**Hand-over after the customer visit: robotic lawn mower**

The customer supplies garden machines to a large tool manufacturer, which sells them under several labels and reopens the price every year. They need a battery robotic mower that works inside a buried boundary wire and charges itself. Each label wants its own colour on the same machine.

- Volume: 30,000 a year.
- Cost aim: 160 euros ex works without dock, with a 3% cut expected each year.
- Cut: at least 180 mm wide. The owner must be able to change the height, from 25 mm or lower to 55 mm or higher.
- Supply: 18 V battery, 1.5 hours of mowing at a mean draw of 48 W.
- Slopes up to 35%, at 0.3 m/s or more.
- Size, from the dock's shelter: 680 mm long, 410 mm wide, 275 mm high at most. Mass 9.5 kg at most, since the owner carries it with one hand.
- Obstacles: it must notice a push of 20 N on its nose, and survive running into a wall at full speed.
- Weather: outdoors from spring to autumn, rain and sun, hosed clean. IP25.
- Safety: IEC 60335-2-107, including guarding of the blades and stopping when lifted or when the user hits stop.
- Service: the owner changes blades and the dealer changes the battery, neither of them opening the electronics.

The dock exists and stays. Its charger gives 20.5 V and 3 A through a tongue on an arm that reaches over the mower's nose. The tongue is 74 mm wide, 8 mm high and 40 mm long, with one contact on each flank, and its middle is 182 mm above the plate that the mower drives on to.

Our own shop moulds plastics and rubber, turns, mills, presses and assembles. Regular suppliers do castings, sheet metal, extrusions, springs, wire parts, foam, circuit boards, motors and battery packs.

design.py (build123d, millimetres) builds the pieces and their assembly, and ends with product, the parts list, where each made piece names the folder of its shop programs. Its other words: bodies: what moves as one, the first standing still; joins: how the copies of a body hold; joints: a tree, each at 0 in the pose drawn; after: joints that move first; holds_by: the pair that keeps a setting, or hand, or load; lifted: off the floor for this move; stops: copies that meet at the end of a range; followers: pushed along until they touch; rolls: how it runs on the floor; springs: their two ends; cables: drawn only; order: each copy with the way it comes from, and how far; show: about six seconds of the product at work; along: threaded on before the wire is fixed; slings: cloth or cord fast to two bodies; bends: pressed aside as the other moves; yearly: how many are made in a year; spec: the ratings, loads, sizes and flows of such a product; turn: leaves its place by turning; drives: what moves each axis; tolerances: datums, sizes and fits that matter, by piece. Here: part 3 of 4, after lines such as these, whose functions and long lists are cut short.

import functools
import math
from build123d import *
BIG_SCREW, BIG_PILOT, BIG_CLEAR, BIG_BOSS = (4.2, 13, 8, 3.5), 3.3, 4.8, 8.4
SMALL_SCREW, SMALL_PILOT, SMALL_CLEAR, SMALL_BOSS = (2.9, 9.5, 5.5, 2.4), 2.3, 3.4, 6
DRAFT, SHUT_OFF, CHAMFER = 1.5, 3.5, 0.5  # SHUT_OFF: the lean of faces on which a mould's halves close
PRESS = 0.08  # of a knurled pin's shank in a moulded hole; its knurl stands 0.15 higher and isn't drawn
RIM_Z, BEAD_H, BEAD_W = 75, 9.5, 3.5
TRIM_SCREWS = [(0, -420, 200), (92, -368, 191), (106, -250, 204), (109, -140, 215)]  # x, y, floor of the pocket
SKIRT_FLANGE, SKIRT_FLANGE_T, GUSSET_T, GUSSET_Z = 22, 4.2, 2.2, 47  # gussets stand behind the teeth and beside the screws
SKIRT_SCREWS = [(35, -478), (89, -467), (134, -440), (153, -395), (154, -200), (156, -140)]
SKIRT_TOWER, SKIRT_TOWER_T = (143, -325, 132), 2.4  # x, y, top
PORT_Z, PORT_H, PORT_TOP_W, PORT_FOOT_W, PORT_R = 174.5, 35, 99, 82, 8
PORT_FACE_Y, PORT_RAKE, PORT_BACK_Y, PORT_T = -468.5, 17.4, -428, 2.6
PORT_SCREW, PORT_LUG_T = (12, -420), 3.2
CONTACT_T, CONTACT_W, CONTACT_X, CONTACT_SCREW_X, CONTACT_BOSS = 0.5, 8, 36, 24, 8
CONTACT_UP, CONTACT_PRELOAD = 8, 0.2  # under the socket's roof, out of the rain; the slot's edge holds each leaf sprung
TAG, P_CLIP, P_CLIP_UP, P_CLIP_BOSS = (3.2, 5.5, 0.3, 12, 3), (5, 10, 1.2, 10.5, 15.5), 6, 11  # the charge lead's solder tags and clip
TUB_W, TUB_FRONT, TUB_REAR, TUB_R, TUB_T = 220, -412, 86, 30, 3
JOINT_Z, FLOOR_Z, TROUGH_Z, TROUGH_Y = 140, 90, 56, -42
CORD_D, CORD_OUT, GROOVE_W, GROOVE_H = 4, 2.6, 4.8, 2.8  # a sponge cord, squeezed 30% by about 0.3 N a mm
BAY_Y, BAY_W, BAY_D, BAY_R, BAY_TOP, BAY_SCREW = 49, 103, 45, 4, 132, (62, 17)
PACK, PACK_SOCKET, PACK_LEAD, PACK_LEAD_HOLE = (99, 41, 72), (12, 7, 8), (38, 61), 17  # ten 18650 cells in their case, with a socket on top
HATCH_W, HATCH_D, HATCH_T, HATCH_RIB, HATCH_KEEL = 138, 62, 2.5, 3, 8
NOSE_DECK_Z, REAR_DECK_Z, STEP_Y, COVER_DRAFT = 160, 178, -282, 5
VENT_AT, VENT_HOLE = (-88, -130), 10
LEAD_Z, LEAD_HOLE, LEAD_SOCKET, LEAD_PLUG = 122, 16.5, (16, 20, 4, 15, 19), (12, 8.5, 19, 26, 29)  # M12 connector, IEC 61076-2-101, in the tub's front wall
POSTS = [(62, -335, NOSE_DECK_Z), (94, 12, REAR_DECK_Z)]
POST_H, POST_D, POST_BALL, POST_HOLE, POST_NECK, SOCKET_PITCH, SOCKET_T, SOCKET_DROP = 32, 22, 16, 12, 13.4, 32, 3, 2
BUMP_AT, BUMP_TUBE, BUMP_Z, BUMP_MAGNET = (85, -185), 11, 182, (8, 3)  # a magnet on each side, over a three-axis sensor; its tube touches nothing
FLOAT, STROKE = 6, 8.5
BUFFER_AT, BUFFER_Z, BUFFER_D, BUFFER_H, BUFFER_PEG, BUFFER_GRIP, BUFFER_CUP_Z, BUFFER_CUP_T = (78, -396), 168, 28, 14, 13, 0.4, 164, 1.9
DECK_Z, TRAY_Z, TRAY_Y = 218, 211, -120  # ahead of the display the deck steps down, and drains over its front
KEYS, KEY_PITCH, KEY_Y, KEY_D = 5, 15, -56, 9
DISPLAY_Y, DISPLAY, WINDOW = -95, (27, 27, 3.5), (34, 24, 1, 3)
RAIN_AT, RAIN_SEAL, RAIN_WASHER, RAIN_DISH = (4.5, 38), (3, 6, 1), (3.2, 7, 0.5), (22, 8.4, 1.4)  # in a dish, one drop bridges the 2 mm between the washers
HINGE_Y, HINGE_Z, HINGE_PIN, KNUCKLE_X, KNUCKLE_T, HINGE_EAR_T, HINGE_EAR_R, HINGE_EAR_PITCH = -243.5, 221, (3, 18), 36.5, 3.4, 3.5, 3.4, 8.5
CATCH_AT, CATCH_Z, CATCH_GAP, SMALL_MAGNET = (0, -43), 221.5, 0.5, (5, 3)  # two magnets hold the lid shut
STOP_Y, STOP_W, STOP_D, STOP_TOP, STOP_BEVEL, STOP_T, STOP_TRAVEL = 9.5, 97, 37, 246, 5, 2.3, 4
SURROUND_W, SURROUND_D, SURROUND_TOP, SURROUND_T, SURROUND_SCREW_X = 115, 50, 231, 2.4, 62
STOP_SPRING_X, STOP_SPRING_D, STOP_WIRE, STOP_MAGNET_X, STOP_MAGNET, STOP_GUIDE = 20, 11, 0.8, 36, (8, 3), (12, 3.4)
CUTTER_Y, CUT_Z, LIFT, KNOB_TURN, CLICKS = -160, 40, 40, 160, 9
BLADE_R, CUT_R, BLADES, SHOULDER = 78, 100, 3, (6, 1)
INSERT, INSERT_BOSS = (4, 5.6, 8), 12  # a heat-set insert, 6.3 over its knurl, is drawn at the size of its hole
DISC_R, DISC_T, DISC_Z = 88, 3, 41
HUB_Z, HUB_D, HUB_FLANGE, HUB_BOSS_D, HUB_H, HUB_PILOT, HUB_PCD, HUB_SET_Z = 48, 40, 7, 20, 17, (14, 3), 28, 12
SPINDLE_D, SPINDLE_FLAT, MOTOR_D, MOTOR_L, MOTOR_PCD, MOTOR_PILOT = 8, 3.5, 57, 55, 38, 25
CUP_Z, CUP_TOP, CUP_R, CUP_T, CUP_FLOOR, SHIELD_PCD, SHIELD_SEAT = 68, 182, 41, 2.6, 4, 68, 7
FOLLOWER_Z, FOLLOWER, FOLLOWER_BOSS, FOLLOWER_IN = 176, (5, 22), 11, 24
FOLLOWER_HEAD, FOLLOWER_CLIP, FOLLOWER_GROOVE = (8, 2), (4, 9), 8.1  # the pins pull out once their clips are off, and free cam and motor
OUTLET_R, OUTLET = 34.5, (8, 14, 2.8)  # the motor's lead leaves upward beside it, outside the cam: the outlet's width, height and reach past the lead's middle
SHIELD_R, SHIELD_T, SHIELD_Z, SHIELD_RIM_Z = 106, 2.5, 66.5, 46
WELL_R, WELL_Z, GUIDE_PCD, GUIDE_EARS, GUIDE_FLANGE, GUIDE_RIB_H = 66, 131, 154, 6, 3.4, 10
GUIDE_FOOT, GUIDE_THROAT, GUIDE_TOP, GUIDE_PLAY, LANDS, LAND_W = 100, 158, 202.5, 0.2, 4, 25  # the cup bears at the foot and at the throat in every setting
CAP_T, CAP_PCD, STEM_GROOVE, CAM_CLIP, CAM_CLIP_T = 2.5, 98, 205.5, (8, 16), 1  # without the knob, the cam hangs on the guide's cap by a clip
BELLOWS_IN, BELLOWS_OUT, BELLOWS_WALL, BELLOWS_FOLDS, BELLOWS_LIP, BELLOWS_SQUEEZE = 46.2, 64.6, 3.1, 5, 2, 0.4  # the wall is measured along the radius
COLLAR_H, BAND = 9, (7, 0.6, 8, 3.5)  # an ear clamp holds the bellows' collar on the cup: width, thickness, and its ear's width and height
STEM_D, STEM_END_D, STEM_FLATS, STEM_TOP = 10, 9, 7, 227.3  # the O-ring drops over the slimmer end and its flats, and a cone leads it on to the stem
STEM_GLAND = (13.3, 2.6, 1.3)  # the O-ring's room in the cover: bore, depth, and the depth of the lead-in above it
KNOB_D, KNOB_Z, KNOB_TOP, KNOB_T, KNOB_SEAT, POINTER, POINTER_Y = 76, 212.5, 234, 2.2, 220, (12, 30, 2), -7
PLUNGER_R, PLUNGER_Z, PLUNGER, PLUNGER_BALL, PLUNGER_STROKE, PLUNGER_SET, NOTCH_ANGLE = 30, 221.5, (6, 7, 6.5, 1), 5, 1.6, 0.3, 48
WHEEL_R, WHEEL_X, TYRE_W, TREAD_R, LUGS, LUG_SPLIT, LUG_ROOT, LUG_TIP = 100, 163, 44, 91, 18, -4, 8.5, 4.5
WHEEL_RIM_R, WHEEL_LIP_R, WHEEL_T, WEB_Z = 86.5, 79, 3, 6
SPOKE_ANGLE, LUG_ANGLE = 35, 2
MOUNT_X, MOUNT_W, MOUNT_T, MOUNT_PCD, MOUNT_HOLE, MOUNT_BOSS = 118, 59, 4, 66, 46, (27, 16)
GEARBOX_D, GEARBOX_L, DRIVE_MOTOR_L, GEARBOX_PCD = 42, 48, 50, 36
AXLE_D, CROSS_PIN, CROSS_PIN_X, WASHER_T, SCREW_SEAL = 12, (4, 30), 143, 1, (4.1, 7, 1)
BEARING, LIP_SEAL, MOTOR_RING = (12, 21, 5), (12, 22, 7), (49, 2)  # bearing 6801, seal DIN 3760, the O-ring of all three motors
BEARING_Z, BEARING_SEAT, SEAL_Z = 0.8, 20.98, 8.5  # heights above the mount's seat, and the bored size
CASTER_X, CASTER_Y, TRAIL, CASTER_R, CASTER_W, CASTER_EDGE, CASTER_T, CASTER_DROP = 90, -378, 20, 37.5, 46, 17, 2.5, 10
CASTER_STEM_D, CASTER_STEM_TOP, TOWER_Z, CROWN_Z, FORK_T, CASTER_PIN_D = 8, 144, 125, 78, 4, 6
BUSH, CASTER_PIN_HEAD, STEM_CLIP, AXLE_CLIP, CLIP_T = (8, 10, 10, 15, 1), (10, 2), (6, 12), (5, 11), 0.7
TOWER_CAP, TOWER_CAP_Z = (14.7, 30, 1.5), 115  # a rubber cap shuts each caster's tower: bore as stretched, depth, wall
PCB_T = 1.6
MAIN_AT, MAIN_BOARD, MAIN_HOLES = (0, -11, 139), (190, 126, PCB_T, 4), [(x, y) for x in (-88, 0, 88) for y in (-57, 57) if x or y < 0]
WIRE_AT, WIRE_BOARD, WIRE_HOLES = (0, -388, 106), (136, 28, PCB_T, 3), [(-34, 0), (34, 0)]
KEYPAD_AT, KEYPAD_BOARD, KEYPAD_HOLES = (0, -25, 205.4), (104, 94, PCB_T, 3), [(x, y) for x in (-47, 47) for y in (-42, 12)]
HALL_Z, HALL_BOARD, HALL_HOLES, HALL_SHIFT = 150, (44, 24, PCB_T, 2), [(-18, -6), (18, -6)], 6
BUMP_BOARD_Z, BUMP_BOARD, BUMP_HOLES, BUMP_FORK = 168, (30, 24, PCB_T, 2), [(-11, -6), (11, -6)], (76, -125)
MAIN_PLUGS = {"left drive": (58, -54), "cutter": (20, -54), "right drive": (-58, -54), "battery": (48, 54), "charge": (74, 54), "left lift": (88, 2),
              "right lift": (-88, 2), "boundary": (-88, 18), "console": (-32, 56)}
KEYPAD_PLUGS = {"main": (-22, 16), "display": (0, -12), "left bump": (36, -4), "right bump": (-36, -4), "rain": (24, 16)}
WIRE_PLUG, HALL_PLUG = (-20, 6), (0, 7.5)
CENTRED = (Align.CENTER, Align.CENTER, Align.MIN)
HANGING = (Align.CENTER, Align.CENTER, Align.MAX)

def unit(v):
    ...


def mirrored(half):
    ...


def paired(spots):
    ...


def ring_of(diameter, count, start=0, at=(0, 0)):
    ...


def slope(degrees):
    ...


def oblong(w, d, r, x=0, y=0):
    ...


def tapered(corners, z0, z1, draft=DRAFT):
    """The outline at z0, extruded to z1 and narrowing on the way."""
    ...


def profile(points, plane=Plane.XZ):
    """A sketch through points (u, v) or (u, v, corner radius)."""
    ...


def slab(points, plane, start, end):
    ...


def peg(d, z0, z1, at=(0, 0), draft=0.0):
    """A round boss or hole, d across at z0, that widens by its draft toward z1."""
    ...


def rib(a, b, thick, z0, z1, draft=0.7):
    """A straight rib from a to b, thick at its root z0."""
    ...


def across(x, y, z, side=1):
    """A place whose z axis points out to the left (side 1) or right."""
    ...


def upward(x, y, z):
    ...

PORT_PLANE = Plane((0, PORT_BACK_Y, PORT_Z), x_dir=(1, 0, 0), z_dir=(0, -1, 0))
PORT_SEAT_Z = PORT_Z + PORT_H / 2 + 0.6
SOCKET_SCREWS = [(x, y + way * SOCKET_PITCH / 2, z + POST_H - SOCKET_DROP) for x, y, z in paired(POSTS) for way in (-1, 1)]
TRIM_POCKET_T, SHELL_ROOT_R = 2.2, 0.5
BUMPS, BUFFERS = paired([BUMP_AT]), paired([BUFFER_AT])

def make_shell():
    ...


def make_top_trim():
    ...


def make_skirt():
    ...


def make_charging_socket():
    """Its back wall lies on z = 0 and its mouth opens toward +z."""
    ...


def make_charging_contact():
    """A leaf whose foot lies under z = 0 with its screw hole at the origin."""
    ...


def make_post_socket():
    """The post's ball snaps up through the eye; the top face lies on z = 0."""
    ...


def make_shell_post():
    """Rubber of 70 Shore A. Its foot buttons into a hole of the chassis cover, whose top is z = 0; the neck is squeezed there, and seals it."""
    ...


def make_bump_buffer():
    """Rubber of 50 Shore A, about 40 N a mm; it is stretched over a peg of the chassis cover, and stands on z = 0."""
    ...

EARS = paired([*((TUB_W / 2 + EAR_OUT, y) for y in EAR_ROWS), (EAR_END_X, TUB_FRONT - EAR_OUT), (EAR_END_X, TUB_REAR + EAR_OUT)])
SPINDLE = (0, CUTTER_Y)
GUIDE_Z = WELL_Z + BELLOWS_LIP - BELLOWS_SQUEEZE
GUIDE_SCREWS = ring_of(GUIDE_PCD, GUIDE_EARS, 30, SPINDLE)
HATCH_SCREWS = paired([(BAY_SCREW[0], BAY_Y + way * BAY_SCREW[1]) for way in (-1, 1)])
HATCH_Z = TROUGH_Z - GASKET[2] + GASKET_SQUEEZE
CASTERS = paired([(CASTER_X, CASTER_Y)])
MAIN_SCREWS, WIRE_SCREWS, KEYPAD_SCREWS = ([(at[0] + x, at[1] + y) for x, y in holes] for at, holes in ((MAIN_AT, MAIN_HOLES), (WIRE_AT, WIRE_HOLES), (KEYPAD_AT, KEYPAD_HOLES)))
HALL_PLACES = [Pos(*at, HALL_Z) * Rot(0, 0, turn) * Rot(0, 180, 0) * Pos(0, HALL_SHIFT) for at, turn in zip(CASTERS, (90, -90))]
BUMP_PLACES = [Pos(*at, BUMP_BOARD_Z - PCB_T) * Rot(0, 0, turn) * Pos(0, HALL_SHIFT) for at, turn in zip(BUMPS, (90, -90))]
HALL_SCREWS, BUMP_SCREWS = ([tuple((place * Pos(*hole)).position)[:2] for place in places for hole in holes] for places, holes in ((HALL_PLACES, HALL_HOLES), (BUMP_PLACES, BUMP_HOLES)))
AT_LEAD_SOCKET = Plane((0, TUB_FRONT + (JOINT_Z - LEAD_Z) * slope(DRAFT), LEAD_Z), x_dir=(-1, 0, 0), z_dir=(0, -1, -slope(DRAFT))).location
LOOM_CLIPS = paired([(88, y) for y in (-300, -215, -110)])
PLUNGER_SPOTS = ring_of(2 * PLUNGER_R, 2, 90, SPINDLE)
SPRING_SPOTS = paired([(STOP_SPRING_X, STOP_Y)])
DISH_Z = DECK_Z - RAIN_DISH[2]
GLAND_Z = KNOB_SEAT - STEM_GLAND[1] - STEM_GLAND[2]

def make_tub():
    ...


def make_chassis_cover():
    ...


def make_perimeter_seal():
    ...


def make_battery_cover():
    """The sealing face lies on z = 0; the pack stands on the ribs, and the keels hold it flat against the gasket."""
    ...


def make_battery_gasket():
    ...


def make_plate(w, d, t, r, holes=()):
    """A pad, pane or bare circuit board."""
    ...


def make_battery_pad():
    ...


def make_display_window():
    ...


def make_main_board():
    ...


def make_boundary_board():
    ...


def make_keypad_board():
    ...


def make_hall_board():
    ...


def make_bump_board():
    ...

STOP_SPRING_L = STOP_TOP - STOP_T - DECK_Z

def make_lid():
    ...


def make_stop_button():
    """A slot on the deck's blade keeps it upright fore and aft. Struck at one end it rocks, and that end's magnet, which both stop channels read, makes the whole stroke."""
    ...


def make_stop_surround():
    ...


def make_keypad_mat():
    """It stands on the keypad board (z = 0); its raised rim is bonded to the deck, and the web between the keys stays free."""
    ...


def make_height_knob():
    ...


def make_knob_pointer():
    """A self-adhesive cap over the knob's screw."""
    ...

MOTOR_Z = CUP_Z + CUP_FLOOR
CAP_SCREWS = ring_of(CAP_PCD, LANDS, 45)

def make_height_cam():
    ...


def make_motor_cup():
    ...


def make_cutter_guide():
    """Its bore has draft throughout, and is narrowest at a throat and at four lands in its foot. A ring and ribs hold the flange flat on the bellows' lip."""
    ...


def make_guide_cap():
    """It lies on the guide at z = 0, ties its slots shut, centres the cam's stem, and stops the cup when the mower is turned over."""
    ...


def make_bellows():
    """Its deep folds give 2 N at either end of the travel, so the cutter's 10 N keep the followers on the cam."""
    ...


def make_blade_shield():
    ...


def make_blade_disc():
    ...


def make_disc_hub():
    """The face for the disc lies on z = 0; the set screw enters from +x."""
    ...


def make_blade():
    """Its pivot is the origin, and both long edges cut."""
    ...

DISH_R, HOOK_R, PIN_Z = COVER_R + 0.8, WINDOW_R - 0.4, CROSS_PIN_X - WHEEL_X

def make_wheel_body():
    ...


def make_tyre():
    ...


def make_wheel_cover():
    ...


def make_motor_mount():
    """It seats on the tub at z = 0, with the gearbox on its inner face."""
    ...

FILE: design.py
# ---- Casters: about the swivel axis, standing on the ground and trailing toward +y

LEG_X = CASTER_W / 2 + 0.6
CASTER_PIN_L = 2 * (LEG_X + FORK_T) + 4
CLIP_Z = TOWER_Z + BUSH[4] + CASTER_DROP
AXLE_GROOVE, KNURL_L = -2 * (LEG_X + FORK_T) + 0.2, 9


def make_caster_fork():
    wide, top = LEG_X + FORK_T, FLOOR_Z - BUSH[4]
    with BuildPart() as fork:
        add(tapered(mirrored([(12, -12, 8), (wide, 0, 3), (wide, TRAIL + 10, 3)]), CROWN_Z, CROWN_Z + FORK_T))
        add(peg(15, top, CROWN_Z + 1, draft=1))
        add([rib((side * 6, 3), (side * (wide - 3), 14), 2.6, CROWN_Z + 1, top - 2) for side in (1, -1)])
        for side in (1, -1):
            leg = slab([(2, CROWN_Z), (TRAIL - 6, CASTER_R - 7, 5), (TRAIL + 6.5, CASTER_R - 7, 5), (TRAIL + 7.5, CROWN_Z)], Plane.YZ, -40, 40)
            add(leg & tapered(oblong(FORK_T, 80, 0, side * (LEG_X + FORK_T / 2), TRAIL), CROWN_Z, 20, 0.55))
        add([peg(CASTER_STEM_D, CROWN_Z, top), peg(CASTER_PIN_D - PRESS, -40, 40).moved(across(0, TRAIL, CASTER_R))], mode=Mode.SUBTRACT)
    return fork.part


def make_caster_stem():
    """Its knurled foot stands on z = 0; the top takes the lift magnet."""
    r, high, groove, c = CASTER_STEM_D / 2, CASTER_STEM_TOP - CROWN_Z, CLIP_Z - CROWN_Z, CHAMFER
    d, deep = SMALL_MAGNET[0] + 0.1, SMALL_MAGNET[1]
    with BuildPart() as stem:
        neck = [(r, groove), (STEM_CLIP[0] / 2, groove), (STEM_CLIP[0] / 2, groove + CLIP_T + 0.1), (r, groove + CLIP_T + 0.1)]
        revolve(profile([(0, 0), (r, 0), *neck, (r, high - c), (r - c, high), (d / 2, high), (d / 2, high - deep), (0, high - deep - d / 2 / slope(70))]))
    return stem.part


def make_caster_wheel_half():
    """Two of them are hot-plate welded rim to rim on z = 0, each one's peg in the other's hole."""
    half, t, bore = CASTER_W / 2, CASTER_T, CASTER_PIN_D / 2 + 0.15
    with BuildPart() as wheel:
        tread = [(CASTER_R, 0), (CASTER_R - 0.6, half - 1, CASTER_EDGE), (7, half - 1), (6.5, half), (bore, half)]
        revolve(profile([*tread, (bore + 0.25, 0), (bore + 2.3, 0), (bore + 2.6, half - 1 - t), (CASTER_R - 0.6 - t, half - 1 - t, CASTER_EDGE - t), (CASTER_R - t, 0)]))
        add([peg(5.6, 0, half - 2.5, (0, -15), 0.6), peg(3.6, 0, half - 2.5, (0, 15), 0.6), peg(2.8, -3, 0, (0, 15))])
        add(peg(3, 0, half - 4, (0, -15), -0.6), mode=Mode.SUBTRACT)
    return wheel.part


def make_caster_axle():
    """A headed pin: the head's underside lies on z = 0."""
    r, groove, (head_d, head_h) = CASTER_PIN_D / 2, AXLE_GROOVE, CASTER_PIN_HEAD
    with BuildPart() as axle:
        neck = [(r, groove), (AXLE_CLIP[0] / 2, groove), (AXLE_CLIP[0] / 2, groove - CLIP_T - 0.1), (r, groove - CLIP_T - 0.1)]
        revolve(profile([(0, head_h), (head_d / 2, head_h, 0.5), (head_d / 2, 0), (r, 0), *neck, (r, 0.5 - CASTER_PIN_L), (r - 0.5, -CASTER_PIN_L), (0, -CASTER_PIN_L)]))
    return axle.part


# ---- Bought parts

def make_screw(d, length, head_d, head_h, point=0.0):
    """A pan head screw with a cross recess; thread-forming ones have a point."""
    tip = [(0.1 * d, -length), (d / 2, point - length)] if point else [(0.39 * d, -length), (d / 2, 0.12 * d - length)]
    with BuildPart() as screw:
        revolve(profile([(0, -length), *tip, (d / 2, 0), (head_d / 2, 0), (head_d / 2, 0.55 * head_h), (0.32 * head_d, head_h), (0, head_h)]))
        with Locations((0, 0, head_h)), PolarLocations(0, 2, 0, 180):
            Box(0.5 * head_d, 0.12 * head_d, head_h, mode=Mode.SUBTRACT)
    return screw.part


def make_blade_screw():
    """The shoulder's end lies on z = 0, against the disc."""
    d, high = SHOULDER
    with BuildPart() as screw:
        revolve(profile([(0, -6), (1.6, -6), (2, -5.5), (2, 0), (d / 2, 0), (d / 2, high), (5, high), (5, high + 0.8), (3, high + 2.4), (0, high + 2.4)]))
        with BuildSketch(Plane.XY.offset(high + 2.4)):
            RegularPolygon(1.25, 6, major_radius=False)
        extrude(amount=-1.8, mode=Mode.SUBTRACT)
    return screw.part


def make_ring(bore, d, high):
    """Washers, seals, pins, magnets, bearing rings and the room of a coil spring, standing on z = 0."""
    with BuildPart() as ring:
        Cylinder(d / 2, high, align=CENTRED)
        if bore:
            Hole(bore / 2)
    return ring.part


def make_dowel(d, length):
    with BuildPart() as dowel:
        Cylinder(d / 2, length, align=CENTRED)
        chamfer(dowel.edges().filter_by(GeomType.CIRCLE), d / 10)
    return dowel.part


def make_follower_pin():
    """The head's underside lies on z = 0."""
    (d, length), (head_d, head_h) = FOLLOWER, FOLLOWER_HEAD
    with BuildPart() as pin:
        add([peg(head_d, 0, head_h), peg(d, 0, -length)])
        chamfer(pin.edges().group_by(Axis.Z)[0], CHAMFER)
        add(Pos(0, 0, -FOLLOWER_GROOVE - CLIP_T - 0.1) * make_ring(FOLLOWER_CLIP[0], head_d, CLIP_T + 0.1), mode=Mode.SUBTRACT)
    return pin.part


def make_ear_clamp():
    """Drawn pinched shut, with its ear toward +x."""
    (wide, t, ear_w, ear_h), r = BAND, CUP_R + BELLOWS_LIP - BELLOWS_SQUEEZE
    with BuildPart() as clamp:
        with BuildSketch():
            Circle(r + t)
            with Locations((r, 0)):
                RectangleRounded(2 * ear_h, ear_w, 1.2)
            with Locations((r + (ear_h + t) / 2 - t / 2, 0)):
                Rectangle(ear_h - 2 * t, ear_w - 2 * t, mode=Mode.SUBTRACT)
            Circle(r, mode=Mode.SUBTRACT)
        extrude(amount=wide)
    return clamp.part


def make_stop_spring():
    return make_ring(STOP_SPRING_D - 2 * STOP_WIRE, STOP_SPRING_D, STOP_SPRING_L)


def make_hanging(bore, d, length):
    """A set screw or insert, below z = 0."""
    with BuildPart() as piece:
        Cylinder(d / 2, length, align=HANGING)
        if bore:
            Hole(bore / 2)
    return piece.part


def make_nut(d, flats, high):
    with BuildPart() as nut:
        with BuildSketch():
            RegularPolygon(flats / 2, 6, major_radius=False)
            Circle(d / 2, mode=Mode.SUBTRACT)
        extrude(amount=high)
    return nut.part


def make_e_clip(groove, d, t=CLIP_T):
    with BuildPart() as clip:
        with BuildSketch():
            Circle(d / 2)
            Circle(groove / 2, mode=Mode.SUBTRACT)
            with Locations((d / 2, 0)):
                Rectangle(d, 0.85 * groove, mode=Mode.SUBTRACT)
        extrude(amount=t)
    return clip.part


def make_o_ring(bore, cord):
    with BuildPart() as ring:
        Torus((bore + cord) / 2, cord / 2)
    return ring.part


def make_bush():
    bore, d, length, flange, t = BUSH
    r = bore / 2 + 0.05
    with BuildPart() as bush:
        revolve(profile([(r, t), (flange / 2, t), (flange / 2, 0), (d / 2, 0), (d / 2, t - length + 0.8), (d / 2 - 0.3, t - length), (r, t - length)]))
    return bush.part


def make_lip_seal():
    r, outer, w = LIP_SEAL[0] / 2, LIP_SEAL[1] / 2, LIP_SEAL[2]
    with BuildPart() as seal:
        revolve(profile([(r, 0), (outer, 0), (outer, w), (outer - 1.3, w), (outer - 1.3, 1.5), (r + 1.8, 1.5), (r + 1.8, w - 1), (r + 0.6, w - 1), (r, w - 2), (r + 0.8, 2), (r, 0.6)]))
    return seal.part


def make_vent():
    """It snaps into a wall of the chassis whose outer face is z = 0."""
    r = VENT_HOLE / 2
    with BuildPart() as vent:
        revolve(profile([(0, 2.5), (r + 2.5, 2.5, 1), (r + 2.5, 0), (r, 0), (r, -TUB_T), (r + 0.7, -TUB_T), (r - 1, -TUB_T - 3), (0, -TUB_T - 3)]))
    return vent.part


def make_tower_cap():
    r, deep, t = TOWER_CAP[0] / 2, *TOWER_CAP[1:]
    with BuildPart() as cap:
        revolve(profile([(r, 0), (r + t, 0), (r + t, deep + t - 0.2, 3), (0, deep + t - 0.2), (0, deep), (r, deep, 1.5)]))
    return cap.part


def make_lead_socket():
    """Its flange, with the seal under it, lies on z = 0."""
    thread, flange, face, tail, _ = LEAD_SOCKET
    with BuildPart() as socket:
        add([peg(flange, 0, face), peg(thread, 0, -tail), peg(6, -tail, -tail - 4)])
        add(peg(LEAD_PLUG[0], face, face - LEAD_PLUG[1] - 0.5), mode=Mode.SUBTRACT)
    return socket.part


def make_lead_plug():
    """An angled plug: its thread ends on z = 0, and the lead leaves toward +x."""
    thread, reach, d, bend, arm = LEAD_PLUG
    with BuildPart() as plug:
        revolve(profile([(0, 0), (thread / 2, 0), (thread / 2, reach), (d / 2 + 0.5, reach), (d / 2 + 0.5, reach + 5.5), (d / 2, reach + 5.5), (d / 2, bend + d / 2, 3), (0, bend + d / 2)]))
        add(peg(d - 2, 0, arm).moved(across(0, 0, bend)))
    return plug.part


def make_solder_tag():
    hole, d, t, reach, wide = TAG
    with BuildPart() as tag:
        with BuildSketch():
            Circle(d / 2)
            with Locations((reach / 2, 0)):
                SlotOverall(reach, wide)
            Circle(hole / 2, mode=Mode.SUBTRACT)
            with Locations((reach - wide / 2, 0)):
                Circle(0.7, mode=Mode.SUBTRACT)
        extrude(amount=t)
    return tag.part


def make_p_clip():
    """Drawn shut, with its screw at the origin and the lead along y."""
    d, wide, t, reach, end = P_CLIP
    with BuildPart() as clip:
        with BuildSketch(Plane.XZ):
            with Locations((-reach, 0)):
                Rectangle(end, 2 * t, align=Align.MIN)
                with Locations((0, d / 2 + t)):
                    Circle(d / 2 + t)
                    Circle(d / 2, mode=Mode.SUBTRACT)
        extrude(amount=wide / 2, both=True)
        Hole(2.2)
    return clip.part


def make_gearmotor():
    """Planetary gearbox and motor behind the flange face z = 0."""
    r, end = GEARBOX_D / 2, -GEARBOX_L - DRIVE_MOTOR_L
    with BuildPart() as unit:
        body = [(r - 0.5, 0), (r, -0.5), (r, -GEARBOX_L), (r - 1.5, -GEARBOX_L), (r - 1.5, -GEARBOX_L - 2), (r, -GEARBOX_L - 2), (r, end + 7), (r - 3, end + 7), (r - 3, end, 1), (0, end)]
        revolve(profile([(0, -14), (AXLE_D / 2 + 0.03, -14), (AXLE_D / 2 + 0.03, 0), *body]))
        add([peg(4, 0, -8, at) for at in ring_of(GEARBOX_PCD, 4)], mode=Mode.SUBTRACT)
    return unit.part


AXLE_L = WHEEL_X + WEB_Z - 0.2 - MOUNT_X


def make_gearmotor_shaft():
    with BuildPart() as shaft:
        add(peg(AXLE_D, -13.9, AXLE_L))
        chamfer(shaft.edges().group_by(Axis.Z)[-1], 0.9)
        add([peg(5, AXLE_L - 14, AXLE_L), Pos(0, 0, CROSS_PIN_X - MOUNT_X) * Rot(0, 90, 0) * peg(CROSS_PIN[0], -10, 10)], mode=Mode.SUBTRACT)
    return shaft.part


def make_cutter_motor():
    """It stands on its flange face z = 0, shaft down."""
    r, bore = MOTOR_D / 2, SPINDLE_D / 2 + 0.03
    with BuildPart() as motor:
        body = [(r, 0), (r, 8), (r - 0.7, 8), (r - 0.7, MOTOR_L - 12), (r, MOTOR_L - 12), (r, MOTOR_L, 2), (0, MOTOR_L)]
        revolve(profile([(0, 45), (bore, 45), (bore, -2), (MOTOR_PILOT / 2, -2), (MOTOR_PILOT / 2, 0), *body]))
        add(tapered([(side * OUTLET[0] / 2, y, corner) for side, y, corner in ((1, r - 4, 0), (1, OUTLET_R + OUTLET[2], 2), (-1, OUTLET_R + OUTLET[2], 2), (-1, r - 4, 0))], MOTOR_L - OUTLET[1], MOTOR_L, 0))
        add([peg(4, 0, 8, at) for at in ring_of(MOTOR_PCD, 4)], mode=Mode.SUBTRACT)
    return motor.part


def make_cutter_shaft():
    end = HUB_Z - HUB_PILOT[1] - MOTOR_Z
    with BuildPart() as shaft:
        add(peg(SPINDLE_D, end, 44.9))
        add(tapered(oblong(2, SPINDLE_D, 0, SPINDLE_FLAT + 1, 0), end + 11, end + 19, 0), mode=Mode.SUBTRACT)
    return shaft.part


def make_plunger_body():
    """The top of its collar lies on z = 0."""
    d, length, collar, high = PLUNGER
    with BuildPart() as body:
        revolve(profile([(0, -length), (d / 2 - 0.4, -length), (d / 2, 0.4 - length), (d / 2, -high), (collar / 2, -high), (collar / 2, 0), (0, 0)]))
        add(peg(PLUNGER_BALL + 0.1, 0, 0.6 - length), mode=Mode.SUBTRACT)
    return body.part


def make_plunger_ball():
    """Pressed back a little, as it sits in a notch."""
    with BuildPart() as ball:
        with Locations((0, 0, PLUNGER_STROKE - PLUNGER_SET - PLUNGER_BALL / 2)):
            Sphere(PLUNGER_BALL / 2)
    return ball.part


def make_battery():
    with BuildPart() as pack:
        Box(*PACK, align=CENTRED)
        fillet(pack.edges().filter_by(Axis.Z), 6)
        chamfer(pack.edges().group_by(Axis.Z)[-1], 1.5)
        with Locations((PACK_LEAD[0], PACK_LEAD[1] - BAY_Y, PACK[2])):
            Box(*PACK_SOCKET, align=CENTRED)
    return pack.part


# ---- Where the copies stand

SIDES = (1, -1)
AT_SPINDLE, AT_STOP = Pos(*SPINDLE), Pos(0, STOP_Y)
MOUNTS = [across(MOUNT_X, 0, WHEEL_R, side) for side in SIDES]
WHEELS = [across(WHEEL_X, 0, WHEEL_R, side) * Rot(0, 0, SPOKE_ANGLE) for side in SIDES]
SWIVELS = [Pos(*at) for at in CASTERS]
CASTER_AXLES = [swivel * across(side * (LEG_X + FORK_T), TRAIL, CASTER_R, 1) * Rot(0, 90 - 90 * side, 0) for swivel, side in zip(SWIVELS, SIDES)]
PIVOTS = ring_of(2 * BLADE_R, BLADES, 90, SPINDLE)
CONTACTS = [PORT_PLANE.location * Pos(0, CONTACT_UP) * Rot(0, 0, 90 - 90 * side) * Pos(CONTACT_SCREW_X, 0, -CONTACT_BOSS) for side in SIDES]
CONTACT_TAGS = [place * Pos(0, 0, -CONTACT_T - TAG[2]) * Rot(0, 0, -90 * side) for place, side in zip(CONTACTS, SIDES)]
ELECTRODE_TAGS = [Pos(*at, DECK_Z - TUB_T - TAG[2]) * Rot(0, 0, -90) for at in paired([RAIN_AT])]
AT_P_CLIP = Plane((0, PORT_BACK_Y + P_CLIP_BOSS, PORT_Z + P_CLIP_UP), x_dir=(0, 0, 1), z_dir=(0, 1, 0)).location
AT_LEAD_PLUG = AT_LEAD_SOCKET * Pos(0, 0, LEAD_SOCKET[2] - LEAD_PLUG[1])
FOLLOWERS = [across(FOLLOWER_IN + FOLLOWER[1], CUTTER_Y, FOLLOWER_Z, side) for side in SIDES]
ELECTRODE_Z = DISH_Z + 0.8 * RAIN_SEAL[2]
FLOAT_CENTRE = (0, (POSTS[0][1] + POSTS[1][1]) / 2, REAR_DECK_Z + POST_H)
SWAY = round(math.degrees(STROKE / math.dist(FLOAT_CENTRE[:2], BUFFER_AT)), 1)  # a bump from the side swings the shell about the middle of its posts
FLIP = Rot(180, 0, 0)

if __name__ == "__main__":
    big_screw, small_screw = make_screw(*BIG_SCREW, 3.36), make_screw(*SMALL_SCREW, 2.32)
    m3_screw, m4_screw, m5_screw = make_screw(3, 10, 5.6, 2.4), make_screw(4, 10, 8, 3.1), make_screw(5, 12, 9.5, 3.7)
    shell, top_trim, skirt, charging_socket, charging_contact = make_shell(), make_top_trim(), make_skirt(), make_charging_socket(), make_charging_contact()

    post_socket, shell_post, tub, chassis_cover, perimeter_seal = make_post_socket(), make_shell_post(), make_tub(), make_chassis_cover(), make_perimeter_seal()
    battery, battery_cover, battery_gasket, battery_pad = make_battery(), make_battery_cover(), make_battery_gasket(), make_battery_pad()
    main_board, boundary_board, keypad_board, hall_board = make_main_board(), make_boundary_board(), make_keypad_board(), make_hall_board()
    lid, stop_button, stop_surround, stop_spring = make_lid(), make_stop_button(), make_stop_surround(), make_stop_spring()
    keypad_mat, display_window, display = make_keypad_mat(), make_display_window(), make_plate(*DISPLAY, 1)
    height_knob, knob_pointer, height_cam, plunger_body, plunger_ball = make_height_knob(), make_knob_pointer(), make_height_cam(), make_plunger_body(), make_plunger_ball()
    motor_cup, cutter_guide, bellows, blade_shield = make_motor_cup(), make_cutter_guide(), make_bellows(), make_blade_shield()
    cutter_motor, cutter_shaft, disc_hub, blade_disc, blade, blade_screw = make_cutter_motor(), make_cutter_shaft(), make_disc_hub(), make_blade_disc(), make_blade(), make_blade_screw()
    motor_mount, gearmotor, gearmotor_shaft, lip_seal = make_motor_mount(), make_gearmotor(), make_gearmotor_shaft(), make_lip_seal()
    wheel_body, tyre, wheel_cover = make_wheel_body(), make_tyre(), make_wheel_cover()
    caster_fork, caster_stem, caster_wheel_half, caster_axle, bush = make_caster_fork(), make_caster_stem(), make_caster_wheel_half(), make_caster_axle(), make_bush()
    inner_ring, outer_ring = make_ring(BEARING[0], 14.9, BEARING[2]), make_ring(15, *BEARING[1:])
    cross_pin, follower_pin, hinge_pin, wheel_washer = make_ring(2.4, *CROSS_PIN), make_follower_pin(), make_dowel(*HINGE_PIN), make_ring(5.3, 15, WASHER_T)
    bump_magnet, stop_magnet, small_magnet = make_ring(0, *BUMP_MAGNET), make_ring(0, *STOP_MAGNET), make_ring(0, *SMALL_MAGNET)
    set_screw, insert, nut, stem_clip, axle_clip = make_hanging(0, 4, 6), make_hanging(*INSERT), make_nut(3, 5.5, 2.4), make_e_clip(*STEM_CLIP), make_e_clip(*AXLE_CLIP)
    electrode_seal, screw_seal, motor_ring, stem_ring = make_ring(*RAIN_SEAL), make_ring(*SCREW_SEAL), make_o_ring(*MOTOR_RING), make_o_ring(STEM_D, 2)
    lead_socket, lead_nut, lead_plug, solder_tag, p_clip = make_lead_socket(), make_nut(LEAD_SOCKET[0], LEAD_SOCKET[4], 3), make_lead_plug(), make_solder_tag(), make_p_clip()
    vent, tower_cap, bump_buffer, bump_board, guide_cap = make_vent(), make_tower_cap(), make_bump_buffer(), make_bump_board(), make_guide_cap()
    ear_clamp, cam_clip, follower_clip, electrode_washer = make_ear_clamp(), make_e_clip(*CAM_CLIP, CAM_CLIP_T), make_e_clip(*FOLLOWER_CLIP), make_ring(*RAIN_WASHER)

    assembly = Compound(children=[
        Pos(0, 0, 0) * tub,  # Tub-1
        Pos(0, 0, 0) * chassis_cover,  # Chassis cover-1
        Pos(0, 0, JOINT_Z - GROOVE_H + CORD_D / 2) * perimeter_seal,  # Perimeter seal-1
        *[Pos(*at, JOINT_Z + TUB_T) * big_screw for at in EARS],  # Cover screw
        AT_LEAD_SOCKET * lead_socket,  # Lead socket-1
        AT_LEAD_SOCKET * upward(0, 0, -TUB_T) * lead_nut,  # Lead socket nut-1
        AT_LEAD_PLUG * lead_plug,  # Lead plug-1
        Pos(*VENT_AT, REAR_DECK_Z) * vent,  # Vent-1
        Pos(0, BAY_Y, HATCH_Z + HATCH_RIB) * battery,  # Battery-1
        Pos(0, BAY_Y, HATCH_Z + HATCH_RIB + PACK[2]) * battery_pad,  # Battery pad-1
        Pos(0, BAY_Y, HATCH_Z) * battery_gasket,  # Battery gasket-1
        Pos(0, BAY_Y, HATCH_Z) * battery_cover,  # Battery cover-1
        *[upward(*at, HATCH_Z - HATCH_T) * big_screw for at in HATCH_SCREWS],  # Battery screw
        Pos(*MAIN_AT) * main_board,  # Main board-1
        *[Pos(*at, MAIN_AT[2] + PCB_T) * small_screw for at in MAIN_SCREWS],  # Main board screw
        Pos(*WIRE_AT) * boundary_board,  # Boundary board-1
        *[Pos(*at, WIRE_AT[2] + PCB_T) * small_screw for at in WIRE_SCREWS],  # Boundary board screw
        *[place * hall_board for place in HALL_PLACES],  # Hall board
        *[Pos(*at, HALL_Z) * small_screw for at in HALL_SCREWS],  # Hall board screw
        *[place * bump_board for place in BUMP_PLACES],  # Bump board
        *[upward(*at, BUMP_BOARD_Z - PCB_T) * small_screw for at in BUMP_SCREWS],  # Bump board screw
        Pos(*KEYPAD_AT) * keypad_board,  # Keypad board-1
        *[upward(*at, KEYPAD_AT[2]) * small_screw for at in KEYPAD_SCREWS],  # Keypad screw
        Pos(0, KEY_Y, KEYPAD_AT[2] + PCB_T) * keypad_mat,  # Keypad mat-1
        Pos(0, DISPLAY_Y, DECK_Z - TUB_T - DISPLAY[2]) * display,  # Display-1
        Pos(0, DISPLAY_Y, DECK_Z - WINDOW[2]) * display_window,  # Display window-1
        *[Pos(*at, DISH_Z) * electrode_seal for at in paired([RAIN_AT])],  # Electrode seal
        *[Pos(*at, ELECTRODE_Z) * electrode_washer for at in paired([RAIN_AT])],  # Electrode washer
        *[Pos(*at, ELECTRODE_Z + RAIN_WASHER[2]) * m3_screw for at in paired([RAIN_AT])],  # Rain electrode
        *[place * solder_tag for place in ELECTRODE_TAGS],  # Electrode tag
        *[upward(*at, DECK_Z - TUB_T - TAG[2]) * nut for at in paired([RAIN_AT])],  # Electrode nut
        Pos(0, 0, 0) * lid,  # Lid-1
        *[across(KNUCKLE_X - (HINGE_EAR_PITCH + HINGE_EAR_T + 1) / 2, HINGE_Y, HINGE_Z, side) * hinge_pin for side in SIDES],  # Hinge pin
        *[Pos(*CATCH_AT, z) * small_magnet for z in (CATCH_Z - SMALL_MAGNET[1], CATCH_Z + CATCH_GAP)],  # Catch magnet
        AT_STOP * stop_button,  # Stop button-1
        AT_STOP * stop_surround,  # Stop surround-1
        *[Pos(*at, DECK_Z) * stop_spring for at in SPRING_SPOTS],  # Stop spring
        *[Pos(*at, DECK_Z + STOP_TRAVEL) * stop_magnet for at in paired([(STOP_MAGNET_X, STOP_Y)])],  # Stop magnet
        *[Pos(*at, DECK_Z + SURROUND_T) * small_screw for at in paired([(SURROUND_SCREW_X, STOP_Y)])],  # Surround screw
        AT_SPINDLE * height_knob,  # Height knob-1
        Pos(0, CUTTER_Y + POINTER_Y, KNOB_TOP - POINTER[2]) * knob_pointer,  # Knob pointer-1
        Pos(*SPINDLE, STEM_TOP + KNOB_T) * small_screw,  # Knob screw-1
        AT_SPINDLE * height_cam,  # Height cam-1
        Pos(*SPINDLE, GLAND_Z + STEM_GLAND[1] / 2) * stem_ring,  # Stem O-ring-1
        *[Pos(*at, PLUNGER_Z) * plunger_body for at in PLUNGER_SPOTS],  # Plunger body
        *[Pos(*at, PLUNGER_Z) * plunger_ball for at in PLUNGER_SPOTS],  # Plunger ball
        AT_SPINDLE * cutter_guide,  # Cutter guide-1
        *[Pos(*at, GUIDE_Z + GUIDE_FLANGE) * big_screw for at in GUIDE_SCREWS],  # Guide screw
        Pos(*SPINDLE, GUIDE_TOP) * guide_cap,  # Guide cap-1
        *[AT_SPINDLE * Pos(*at, GUIDE_TOP + CAP_T) * small_screw for at in CAP_SCREWS],  # Cap screw
        Pos(*SPINDLE, STEM_GROOVE) * cam_clip,  # Cam clip-1
        AT_SPINDLE * bellows,  # Bellows-1
        Pos(*SPINDLE, CUP_Z + 1.5) * ear_clamp,  # Bellows clamp-1
        AT_SPINDLE * motor_cup,  # Motor cup-1
        *[place * follower_pin for place in FOLLOWERS],  # Follower pin
        *[place * Pos(0, 0, -FOLLOWER_GROOVE - CLIP_T) * Rot(0, 0, -90) * follower_clip for place in FOLLOWERS],  # Follower clip
        Pos(*SPINDLE, MOTOR_Z - MOTOR_RING[1] / 4) * motor_ring,  # Cutter O-ring-1
        Pos(*SPINDLE, MOTOR_Z) * cutter_motor,  # Cutter motor-1
        Pos(*SPINDLE, MOTOR_Z) * cutter_shaft,  # Cutter shaft-1
        *[upward(*at, CUP_Z) * m4_screw for at in ring_of(MOTOR_PCD, 4, 0, SPINDLE)],  # Cutter motor screw
        AT_SPINDLE * blade_shield,  # Blade shield-1
        *[upward(*at, SHIELD_Z - SHIELD_T) * big_screw for at in ring_of(SHIELD_PCD, 4, 45, SPINDLE)],  # Shield screw
        Pos(*SPINDLE, HUB_Z) * disc_hub,  # Disc hub-1
        across(SPINDLE_FLAT + 6, CUTTER_Y, HUB_Z + HUB_SET_Z) * set_screw,  # Set screw-1
        AT_SPINDLE * blade_disc,  # Blade disc-1
        *[upward(*at, HUB_Z - DISC_T) * m4_screw for at in ring_of(HUB_PCD, 3, 90, SPINDLE)],  # Disc screw
        *[upward(*at, DISC_Z) * insert for at in PIVOTS],  # Blade insert
        *[upward(*at, DISC_Z) * blade_screw for at in PIVOTS],  # Blade screw
        *[Pos(*at, CUT_Z) * Rot(0, 0, 90 + k * 360 / BLADES) * blade for k, at in enumerate(PIVOTS)],  # Blade
        *[mount * motor_mount for mount in MOUNTS],  # Motor mount
        *[mount * Pos(0, 0, MOTOR_RING[1] / 4) * motor_ring for mount in MOUNTS],  # Mount O-ring
        *[mount * Pos(*at, MOUNT_T) * big_screw for mount in MOUNTS for at in ring_of(MOUNT_PCD, 4, 45)],  # Mount screw
        *[mount * gearmotor for mount in MOUNTS],  # Gearmotor
        *[mount * Rot(0, 0, SPOKE_ANGLE) * gearmotor_shaft for mount in MOUNTS],  # Gearmotor shaft
        *[mount * Pos(*at, MOUNT_T) * screw_seal for mount in MOUNTS for at in ring_of(GEARBOX_PCD, 4)],  # Screw seal
        *[mount * Pos(*at, MOUNT_T + SCREW_SEAL[2]) * m4_screw for mount in MOUNTS for at in ring_of(GEARBOX_PCD, 4)],  # Gearmotor screw
        *[mount * Pos(0, 0, BEARING_Z) * inner_ring for mount in MOUNTS],  # Bearing inner ring
        *[mount * Pos(0, 0, BEARING_Z) * outer_ring for mount in MOUNTS],  # Bearing outer ring
        *[mount * Pos(0, 0, SEAL_Z) * lip_seal for mount in MOUNTS],  # Lip seal
        *[wheel * Pos(-CROSS_PIN[1] / 2, 0, PIN_Z) * Rot(0, 90, 0) * cross_pin for wheel in WHEELS],  # Cross pin
        *[wheel * wheel_body for wheel in WHEELS],  # Wheel body
        *[wheel * Rot(0, 0, LUG_ANGLE - SPOKE_ANGLE) * tyre for wheel in WHEELS],  # Tyre
        *[wheel * wheel_cover for wheel in WHEELS],  # Wheel cover
        *[wheel * Pos(0, 0, WEB_Z) * wheel_washer for wheel in WHEELS],  # Wheel washer
        *[wheel * Pos(0, 0, WEB_Z + WASHER_T) * m5_screw for wheel in WHEELS],  # Wheel screw
        *[Pos(*at, TOWER_Z) * bush for at in CASTERS],  # Upper bush
        *[upward(*at, FLOOR_Z) * bush for at in CASTERS],  # Lower bush
        *[swivel * caster_fork for swivel in SWIVELS],  # Caster fork
        *[swivel * Pos(0, 0, CROWN_Z) * caster_stem for swivel in SWIVELS],  # Caster stem
        *[swivel * Pos(0, 0, CLIP_Z) * stem_clip for swivel in SWIVELS],  # Stem clip
        *[swivel * Pos(0, 0, CASTER_STEM_TOP - SMALL_MAGNET[1]) * small_magnet for swivel in SWIVELS],  # Lift magnet
        *[swivel * Pos(0, 0, TOWER_CAP_Z) * tower_cap for swivel in SWIVELS],  # Tower cap
        *[axle * caster_axle for axle in CASTER_AXLES],  # Caster axle
        *[axle * Pos(0, 0, AXLE_GROOVE - CLIP_T) * axle_clip for axle in CASTER_AXLES],  # Axle clip
        *[swivel * Pos(0, TRAIL, CASTER_R) * across(0, 0, 0, side) * Rot(0, 0, 90) * caster_wheel_half for swivel in SWIVELS for side in SIDES],  # Caster wheel half
        *[Pos(*at) * shell_post for at in paired(POSTS)],  # Shell post
        *[Pos(*at, BUFFER_Z) * bump_buffer for at in BUFFERS],  # Bump buffer
        Pos(0, 0, 0) * shell,  # Shell-1
        Pos(0, 0, 0) * top_trim,  # Top trim-1
        *[upward(x, y, z - TRIM_POCKET_T) * small_screw for x, y, z in paired(TRIM_SCREWS)],  # Trim screw
        Pos(0, 0, 0) * skirt,  # Skirt-1
        *[upward(*at, RIM_Z - SKIRT_FLANGE_T) * big_screw for at in paired(SKIRT_SCREWS)],  # Skirt screw
        *[upward(x, y, z - SKIRT_TOWER_T) * big_screw for x, y, z in paired([SKIRT_TOWER])],  # Skirt tower screw
        PORT_PLANE.location * charging_socket,  # Charging socket-1
        *[upward(*at, PORT_SEAT_Z - PORT_LUG_T) * big_screw for at in paired([PORT_SCREW])],  # Socket screw
        *[place * charging_contact for place in CONTACTS],  # Charging contact
        *[place * solder_tag for place in CONTACT_TAGS],  # Contact tag
        *[place * FLIP * small_screw for place in CONTACT_TAGS],  # Contact screw
        AT_P_CLIP * p_clip,  # P-clip-1
        AT_P_CLIP * Pos(0, 0, 2 * P_CLIP[2]) * big_screw,  # P-clip screw-1
        *[Pos(x, y, z + POST_H - SOCKET_DROP) * post_socket for x, y, z in paired(POSTS)],  # Post socket
        *[upward(x, y, z - SOCKET_T) * small_screw for x, y, z in SOCKET_SCREWS],  # Post socket screw
        *[Pos(*at, BUMP_Z) * bump_magnet for at in BUMPS],  # Bump magnet
    ])


# ---- The product

UP, DOWN, LEFT, RIGHT, AHEAD, BACK = [0, 0, 1], [0, 0, -1], [1, 0, 0], [-1, 0, 0], [0, -1, 0], [0, 1, 0]
HANDS = [(1, "left", LEFT, RIGHT), (2, "right", RIGHT, LEFT)]  # copy number, name, outward, inward
LEAD_WAY = list(unit((0, -1, -slope(DRAFT))))
GREEN, BLACK, STAINLESS = "#2fb34f plastic", "black plastic", "stainless steel"


def copies(name, count, first=1):
    return [f"{name}-{k}" for k in range(first, first + count)]


def made(name, material, finish, **more):
    return {name: {"folder": name.lower().replace(" ", "_"), "material": material, "finish": finish, **more}}


def bought(what, *names, **more):
    return {name: {"bought": what, **more} for name in names}


def tapped(d, pitch, spots, z0, z1):
    return [{"male": False, "d": d, "pitch": pitch, "from": [x, y, z0], "to": [x, y, z1]} for x, y in spots]


def outer_thread(d, pitch, z0, z1):
    return {"male": True, "d": d, "pitch": pitch, "from": [0, 0, z0], "to": [0, 0, z1]}


def put(what, way=None, travel=None):
    step = {"put": [what] if isinstance(what, str) else what}
    return {**step, "from": way, "travel": travel} if way else step


def group(name, *steps):
    return {"group": name, "steps": list(steps)}


def drive_steps(n, hand, out, inward):
    return [
        group(f"{hand} drive", put(f"Motor mount-{n}"), put([f"Bearing inner ring-{n}", f"Bearing outer ring-{n}"], inward, 12),
              put([f"Gearmotor-{n}", f"Gearmotor shaft-{n}"], inward, 60), put(copies("Screw seal", 4, 4 * n - 3), out, 15), put(copies("Gearmotor screw", 4, 4 * n - 3), out, 25),
              put(f"Lip seal-{n}", out, 45), put(f"Mount O-ring-{n}", inward, 105)),
        put(f"@{hand} drive", out, 120), put(copies("Mount screw", 4, 4 * n - 3), out, 20)]


def caster_steps(n, hand, out, inward):
    return [
        group(f"{hand} caster wheel", put(f"Caster wheel half-{2 * n - 1}"), put(f"Caster wheel half-{2 * n}", RIGHT, 10)),
        group(f"{hand} caster", put(f"Caster stem-{n}"), put(f"Caster fork-{n}", DOWN, 20), put(f"Lift magnet-{n}", UP, 10), put(f"@{hand} caster wheel", DOWN, 50),
              put(f"Caster axle-{n}", out, 65), put(f"Axle clip-{n}", AHEAD if n == 1 else BACK, 12)),
        put(f"@{hand} caster", DOWN, 70), put(f"Stem clip-{n}", RIGHT, 11), put(f"Tower cap-{n}", UP, 35)]


def wheel_steps(n, hand, out, inward):
    turn = math.radians(SPOKE_ANGLE)
    return [
        put(f"Cross pin-{n}", [0, out[0] * math.cos(turn), math.sin(turn)], 25),
        group(f"{hand} wheel", put(f"Wheel body-{n}"), put(f"Tyre-{n}", out, 50)),
        put(f"@{hand} wheel", out, 40), put(f"Wheel washer-{n}", out, 25), put(f"Wheel screw-{n}", out, 35), put(f"Wheel cover-{n}", out, 40)]


def on(place, *point):
    return tuple((place * Pos(*point)).position)


def cable(d, points, finish="black rubber"):
    """A lead through points (x, y, z), or (body, x, y, z) off the chassis."""
    spots = [Vector(*p[-3:]) for p in points]
    ways = [((spots[min(k + 1, len(spots) - 1)] - p).normalized() if k + 1 < len(spots) else Vector()) + ((p - spots[k - 1]).normalized() if k else Vector()) for k, p in enumerate(spots)]
    return {"d": d, "finish": finish, "through": [[p[0] if len(p) == 4 else "chassis", list(p[-3:]), list(way.normalized())] for p, way in zip(points, ways)]}


def into(plug, rise=10):
    """The last points of a lead that drops into a plug of the main board."""
    x, y, z = MAIN_AT[0] + MAIN_PLUGS[plug][0], MAIN_AT[1] + MAIN_PLUGS[plug][1], MAIN_AT[2] + PCB_T
    return [(x, y, z + rise), (x, y, z + 2)]


def along_wall(side, z):
    """A loom's way aft through the forks on the tub's floor."""
    return [(x, y, z) for x, y in LOOM_CLIPS if x * side > 0]


def from_hall(k):
    return [on(HALL_PLACES[k], *HALL_PLUG, PCB_T + rise) for rise in (2, 12)]


def from_bump(k, side):
    """A bump sensor's lead stays in the cover: it runs aft through a fork to the keypad board."""
    x, y = BUMP_FORK
    loop = [(x - 2, y - 45, 148), (x, y - 25, 158), (x, y - 10, 170), (x, y + 10, 171), (x - 2, y + 25, 169), (58, -65, 172), (42, -40, 183)]
    return [*(on(BUMP_PLACES[k], *HALL_PLUG, -drop) for drop in (2, 12)), *((side * a, b, c) for a, b, c in loop)]


def from_keypad(plug):
    return [(KEYPAD_AT[0] + KEYPAD_PLUGS[plug][0], KEYPAD_AT[1] + KEYPAD_PLUGS[plug][1], KEYPAD_AT[2] - drop) for drop in (1, 10)]


def at_tag(place):
    """The first points of a wire that is soldered to a tag."""
    return [on(place, TAG[3] - TAG[4] / 2 + on_by, 0, -off) for on_by, off in ((0, 0), (2, 5))]


def in_p_clip(along):
    return "shell", *on(AT_P_CLIP, -P_CLIP[3], along, P_CLIP[0] / 2 + P_CLIP[2])


def charge_cores(side, finish):
    """One pole's wires: from its contact to the lead's end, and from the chassis' socket to the main board."""
    lane, tail = 1.1 * side, -LEAD_SOCKET[3] - 4
    detour = [(19, -409, 168)] if side > 0 else [(-16, -408, 176), (8, -405, 178), (19, -409, 173)]
    return [cable(2, [*(("shell", *point) for point in (*at_tag(CONTACT_TAGS[side < 0]), *detour)), in_p_clip(10)], finish),
            cable(2, [*(on(AT_LEAD_SOCKET, -lane, 0, tail - by) for by in (0, 9)), (20 + lane, -362, 120), (60 + lane, -335, 108), *[(px + lane, py, pz) for px, py, pz in along_wall(1, 99)],
                      (99 + lane, -85, 125), (100 + lane, -30, 149), (92 + lane, 25, 163), *into("charge", 14)], finish)]


product = {
    "name": "Robotic lawn mower",
    "yearly": 30000,
    "pieces": {
        **made("Shell", "ASA", GREEN), **made("Top trim", "ASA", GREEN), **made("Skirt", "PP", BLACK), **made("Charging socket", "PC-ABS", BLACK),
        **made("Charging contact", "phosphor bronze", "nickel", flexible=True), **made("Post socket", "acetal (POM)", BLACK), **made("Shell post", "rubber EPDM", "black rubber"),
        **made("Bump buffer", "rubber EPDM", "black rubber"), **made("Bump board", "FR4", "green"), **made("Guide cap", "PA6-GF30", BLACK),
        **made("Tub", "PP-GF30", BLACK), **made("Chassis cover", "ABS V0", "dark grey plastic"), **made("Battery cover", "PP-GF30", BLACK),
        **made("Battery gasket", "foam", "black foam"), **made("Battery pad", "foam", "black foam"),
        **made("Main board", "FR4", "green"), **made("Boundary board", "FR4", "green"), **made("Keypad board", "FR4", "green"), **made("Hall board", "FR4", "green"),
        **made("Lid", "PC", "clear"), **made("Display window", "PC", "clear"), **made("Keypad mat", "rubber EPDM", "green rubber"),
        **made("Stop button", "ASA", "#d22a1c plastic"), **made("Stop surround", "ASA", BLACK), **made("Stop spring", "stainless steel 304", STAINLESS),
        **made("Height knob", "ASA", BLACK), **made("Knob pointer", "ASA", GREEN), **made("Height cam", "acetal (POM)", "white plastic"),
        **made("Cutter guide", "PA6-GF30", BLACK), **made("Motor cup", "PA6-GF30", BLACK), **made("Bellows", "rubber EPDM", "black rubber"), **made("Blade shield", "PP", BLACK),
        **made("Disc hub", "aluminium 6061-T6", "aluminium"), **made("Blade disc", "PA6-GF30", BLACK), **made("Blade", "stainless steel 420", STAINLESS),
        **made("Motor mount", "PA6-GF30", BLACK), **made("Wheel body", "PP", BLACK), **made("Tyre", "TPE", "black rubber"), **made("Wheel cover", "ASA", GREEN),
        **made("Caster fork", "PA6-GF30", BLACK), **made("Caster stem", "stainless steel 303", STAINLESS), **made("Caster wheel half", "PP", BLACK),
        **made("Caster axle", "stainless steel 304", STAINLESS),
        **bought("TAPPING 4.2x13", "Cover screw", "Battery screw", "Guide screw", "Shield screw", "Mount screw", "Skirt screw", "Skirt tower screw", "Socket screw", "P-clip screw", finish=STAINLESS),
        **bought("TAPPING 2.9x9.5", "Main board screw", "Boundary board screw", "Hall board screw", "Bump board screw", "Keypad screw", "Cap screw"),
        **bought("TAPPING 2.9x9.5", "Surround screw", "Knob screw", "Trim screw", "Contact screw", "Post socket screw", finish=STAINLESS),
        **bought("ISO7045 M4x10 with locking patch", "Cutter motor screw", "Disc screw", "Gearmotor screw", finish=STAINLESS),
        **bought("ISO7045 M5x12 with locking patch", "Wheel screw", finish=STAINLESS), **bought("ISO4026 M4x6 with locking patch", "Set screw", finish=STAINLESS),
        **bought("ISO7045 M3x10", "Rain electrode", finish=STAINLESS), **bought("ISO4032 M3", "Electrode nut", finish=STAINLESS), **bought("ISO7089 M3", "Electrode washer", finish=STAINLESS),
        **bought("heat-set insert M4, 8 long, 6.3 over its knurl, for a 5.6 hole", "Blade insert", material="brass C360", finish="brass", threads=tapped(INSERT[0], 0.7, [(0, 0)], 0, -INSERT[2])),
        **bought("grooved clevis pin 5x22, stainless", "Follower pin", material="stainless steel 303", finish=STAINLESS),
        **bought("stepless ear clamp 87 mm, band 7 x 0.6, stainless", "Bellows clamp", material="stainless steel 304", finish=STAINLESS),
        **bought("knurled pin 3x18, stainless", "Hinge pin", material="stainless steel 303", finish=STAINLESS),
        **bought("sealing washer 3x6x1 EPDM", "Electrode seal", material="rubber EPDM", finish="black rubber"),
        **bought("DIN6799 6", "Stem clip", finish=STAINLESS), **bought("DIN6799 5", "Axle clip", finish=STAINLESS), **bought("DIN6799 8", "Cam clip"), **bought("DIN6799 4", "Follower clip"),
        **bought("BEARING 6801", "Bearing inner ring", "Bearing outer ring"), **bought("ORING 49x2", "Mount O-ring", "Cutter O-ring"), **bought("ORING 10x2", "Stem O-ring"),
        **bought("MAGNET 8x3", "Bump magnet", "Stop magnet"), **bought("MAGNET 5x3", "Lift magnet", "Catch magnet"),
        **bought("large washer ISO 7093 M5, stainless", "Wheel washer", material="stainless steel 304", finish=STAINLESS),
        **bought("spring pin ISO 8752 4x30, stainless", "Cross pin", material="stainless spring steel 301", finish=STAINLESS),
        **bought("shoulder screw M4, shoulder 6x1, stainless, with locking patch", "Blade screw", material="stainless steel 304", finish=STAINLESS, threads=[outer_thread(4, 0.7, 0, -6)]),
        **bought("flanged plain bush 8x10x10, polymer", "Upper bush", "Lower bush", material="acetal (POM)", finish="dark grey plastic"),
        **bought("shaft seal DIN 3760 AS 12x22x7 NBR", "Lip seal", material="rubber NBR", finish="black rubber"),
        **bought("closed-cell silicone sponge cord 4 mm, joined to a ring", "Perimeter seal", material="foam", finish="white rubber"),
        **bought("bonded seal M4, 4.1 x 7 x 1, nitrile on stainless", "Screw seal", material="stainless steel 304", finish=STAINLESS),
        **bought("rubber end cap 14x30 EPDM", "Tower cap", material="rubber EPDM", finish="black rubber"),
        **bought("circular connector M12 A, 3 pins, panel socket with seal, IP67, 4 A", "Lead socket", material="brass C360", finish="nickel", grams=18,
                 threads=[outer_thread(LEAD_SOCKET[0], 1.5, 0, -LEAD_SOCKET[3]), *tapped(LEAD_PLUG[0], 1, [(0, 0)], LEAD_SOCKET[2], LEAD_SOCKET[2] - LEAD_PLUG[1] - 0.5)]),
        **bought("panel nut M16x1.5, 19 across flats", "Lead socket nut", material="brass C360", finish="nickel", threads=tapped(LEAD_SOCKET[0], 1.5, [(0, 0)], 0, 3)),
        **bought("circular connector M12 A, 3 pins, angled plug moulded on its lead, IP67, 4 A", "Lead plug", finish="black plastic", grams=22, threads=[outer_thread(LEAD_PLUG[0], 1, LEAD_PLUG[1], 0)]),
        **bought("solder tag M3, straight", "Contact tag", "Electrode tag", material="brass C260", finish="tin"),
        **bought("nylon cable clamp for a 5 mm lead, 4.4 hole, black", "P-clip", material="PA6", finish=BLACK),
        **bought("snap-in membrane vent 10 mm, IP67", "Vent", material="TPE", finish="grey rubber"),
        **bought("smooth press-in ball plunger 6x7 with collar, stainless, 6 to 12 N", "Plunger body", material="stainless steel 303", finish=STAINLESS),
        **bought("smooth press-in ball plunger 6x7 with collar, stainless, 6 to 12 N", "Plunger ball", material="stainless steel 420", finish=STAINLESS),
        **bought("OLED display module 0.96 inch, I2C, 3.3 V", "Display", finish="black plastic", grams=4),
        **bought("lithium-ion battery pack 18 V 6 Ah, 5S2P 18650, with protection board and thermistor", "Battery", finish="blue plastic", grams=590),
        **bought("brushless planetary gear motor 42 mm, 18 V 15 W, 120:1, Hall sensors", "Gearmotor", finish="steel", grams=520, threads=tapped(4, 0.7, ring_of(GEARBOX_PCD, 4), 0, -8)),
        **bought("brushless planetary gear motor 42 mm, 18 V 15 W, 120:1, Hall sensors", "Gearmotor shaft", finish="steel", grams=50, threads=tapped(5, 0.8, [(0, 0)], AXLE_L, AXLE_L - 14)),
        **bought("brushless motor 57 mm, 18 V 60 W, 3100 rpm, Hall sensors, sealed bearings", "Cutter motor", finish="black paint", grams=550, threads=tapped(4, 0.7, ring_of(MOTOR_PCD, 4), 0, 8)),
        **bought("brushless motor 57 mm, 18 V 60 W, 3100 rpm, Hall sensors, sealed bearings", "Cutter shaft", finish="steel"),
    },

    "bodies": {
        "chassis": ["Tub-1"],
        "shell": ["Shell-1", "Top trim-1", "Skirt-1", "Charging socket-1", *copies("Bump magnet", 2), *copies("Trim screw", 7), *copies("Skirt screw", 2 * len(SKIRT_SCREWS)), *copies("Skirt tower screw", 2),
                  *copies("Socket screw", 2), *copies("Charging contact", 2), *copies("Contact tag", 2), *copies("Contact screw", 2), "P-clip-1", "P-clip screw-1", *copies("Post socket", 4), *copies("Post socket screw", 8)],
        "lid": ["Lid-1", "Catch magnet-2"],
        "stop button": ["Stop button-1", *copies("Stop magnet", 2)],
        "knob": ["Height knob-1", "Knob pointer-1", "Knob screw-1", "Height cam-1", "Cam clip-1"],
        **{f"detent ball {n}": [f"Plunger ball-{n}"] for n in (1, 2)},
        "cutter": ["Motor cup-1", "Bellows-1", "Bellows clamp-1", "Cutter O-ring-1", "Cutter motor-1", "Blade shield-1", *copies("Follower pin", 2), *copies("Follower clip", 2),
                   *copies("Cutter motor screw", 4), *copies("Shield screw", 4)],
        "disc": ["Blade disc-1", "Cutter shaft-1", "Disc hub-1", "Set screw-1", *copies("Disc screw", 3), *copies("Blade insert", BLADES), *copies("Blade screw", BLADES)],
        **{f"blade {n}": [f"Blade-{n}"] for n in range(1, BLADES + 1)},
        **{f"{hand} wheel": [f"{name}-{n}" for name in ("Wheel body", "Tyre", "Wheel cover", "Wheel washer", "Wheel screw", "Cross pin", "Gearmotor shaft", "Bearing inner ring")] for n, hand, *_ in HANDS},
        **{f"{hand} caster": [f"{name}-{n}" for name in ("Caster fork", "Caster stem", "Stem clip", "Lift magnet", "Caster axle", "Axle clip")] for n, hand, *_ in HANDS},
        **{f"{hand} caster wheel": copies("Caster wheel half", 2, 2 * n - 1) for n, hand, *_ in HANDS},
    },
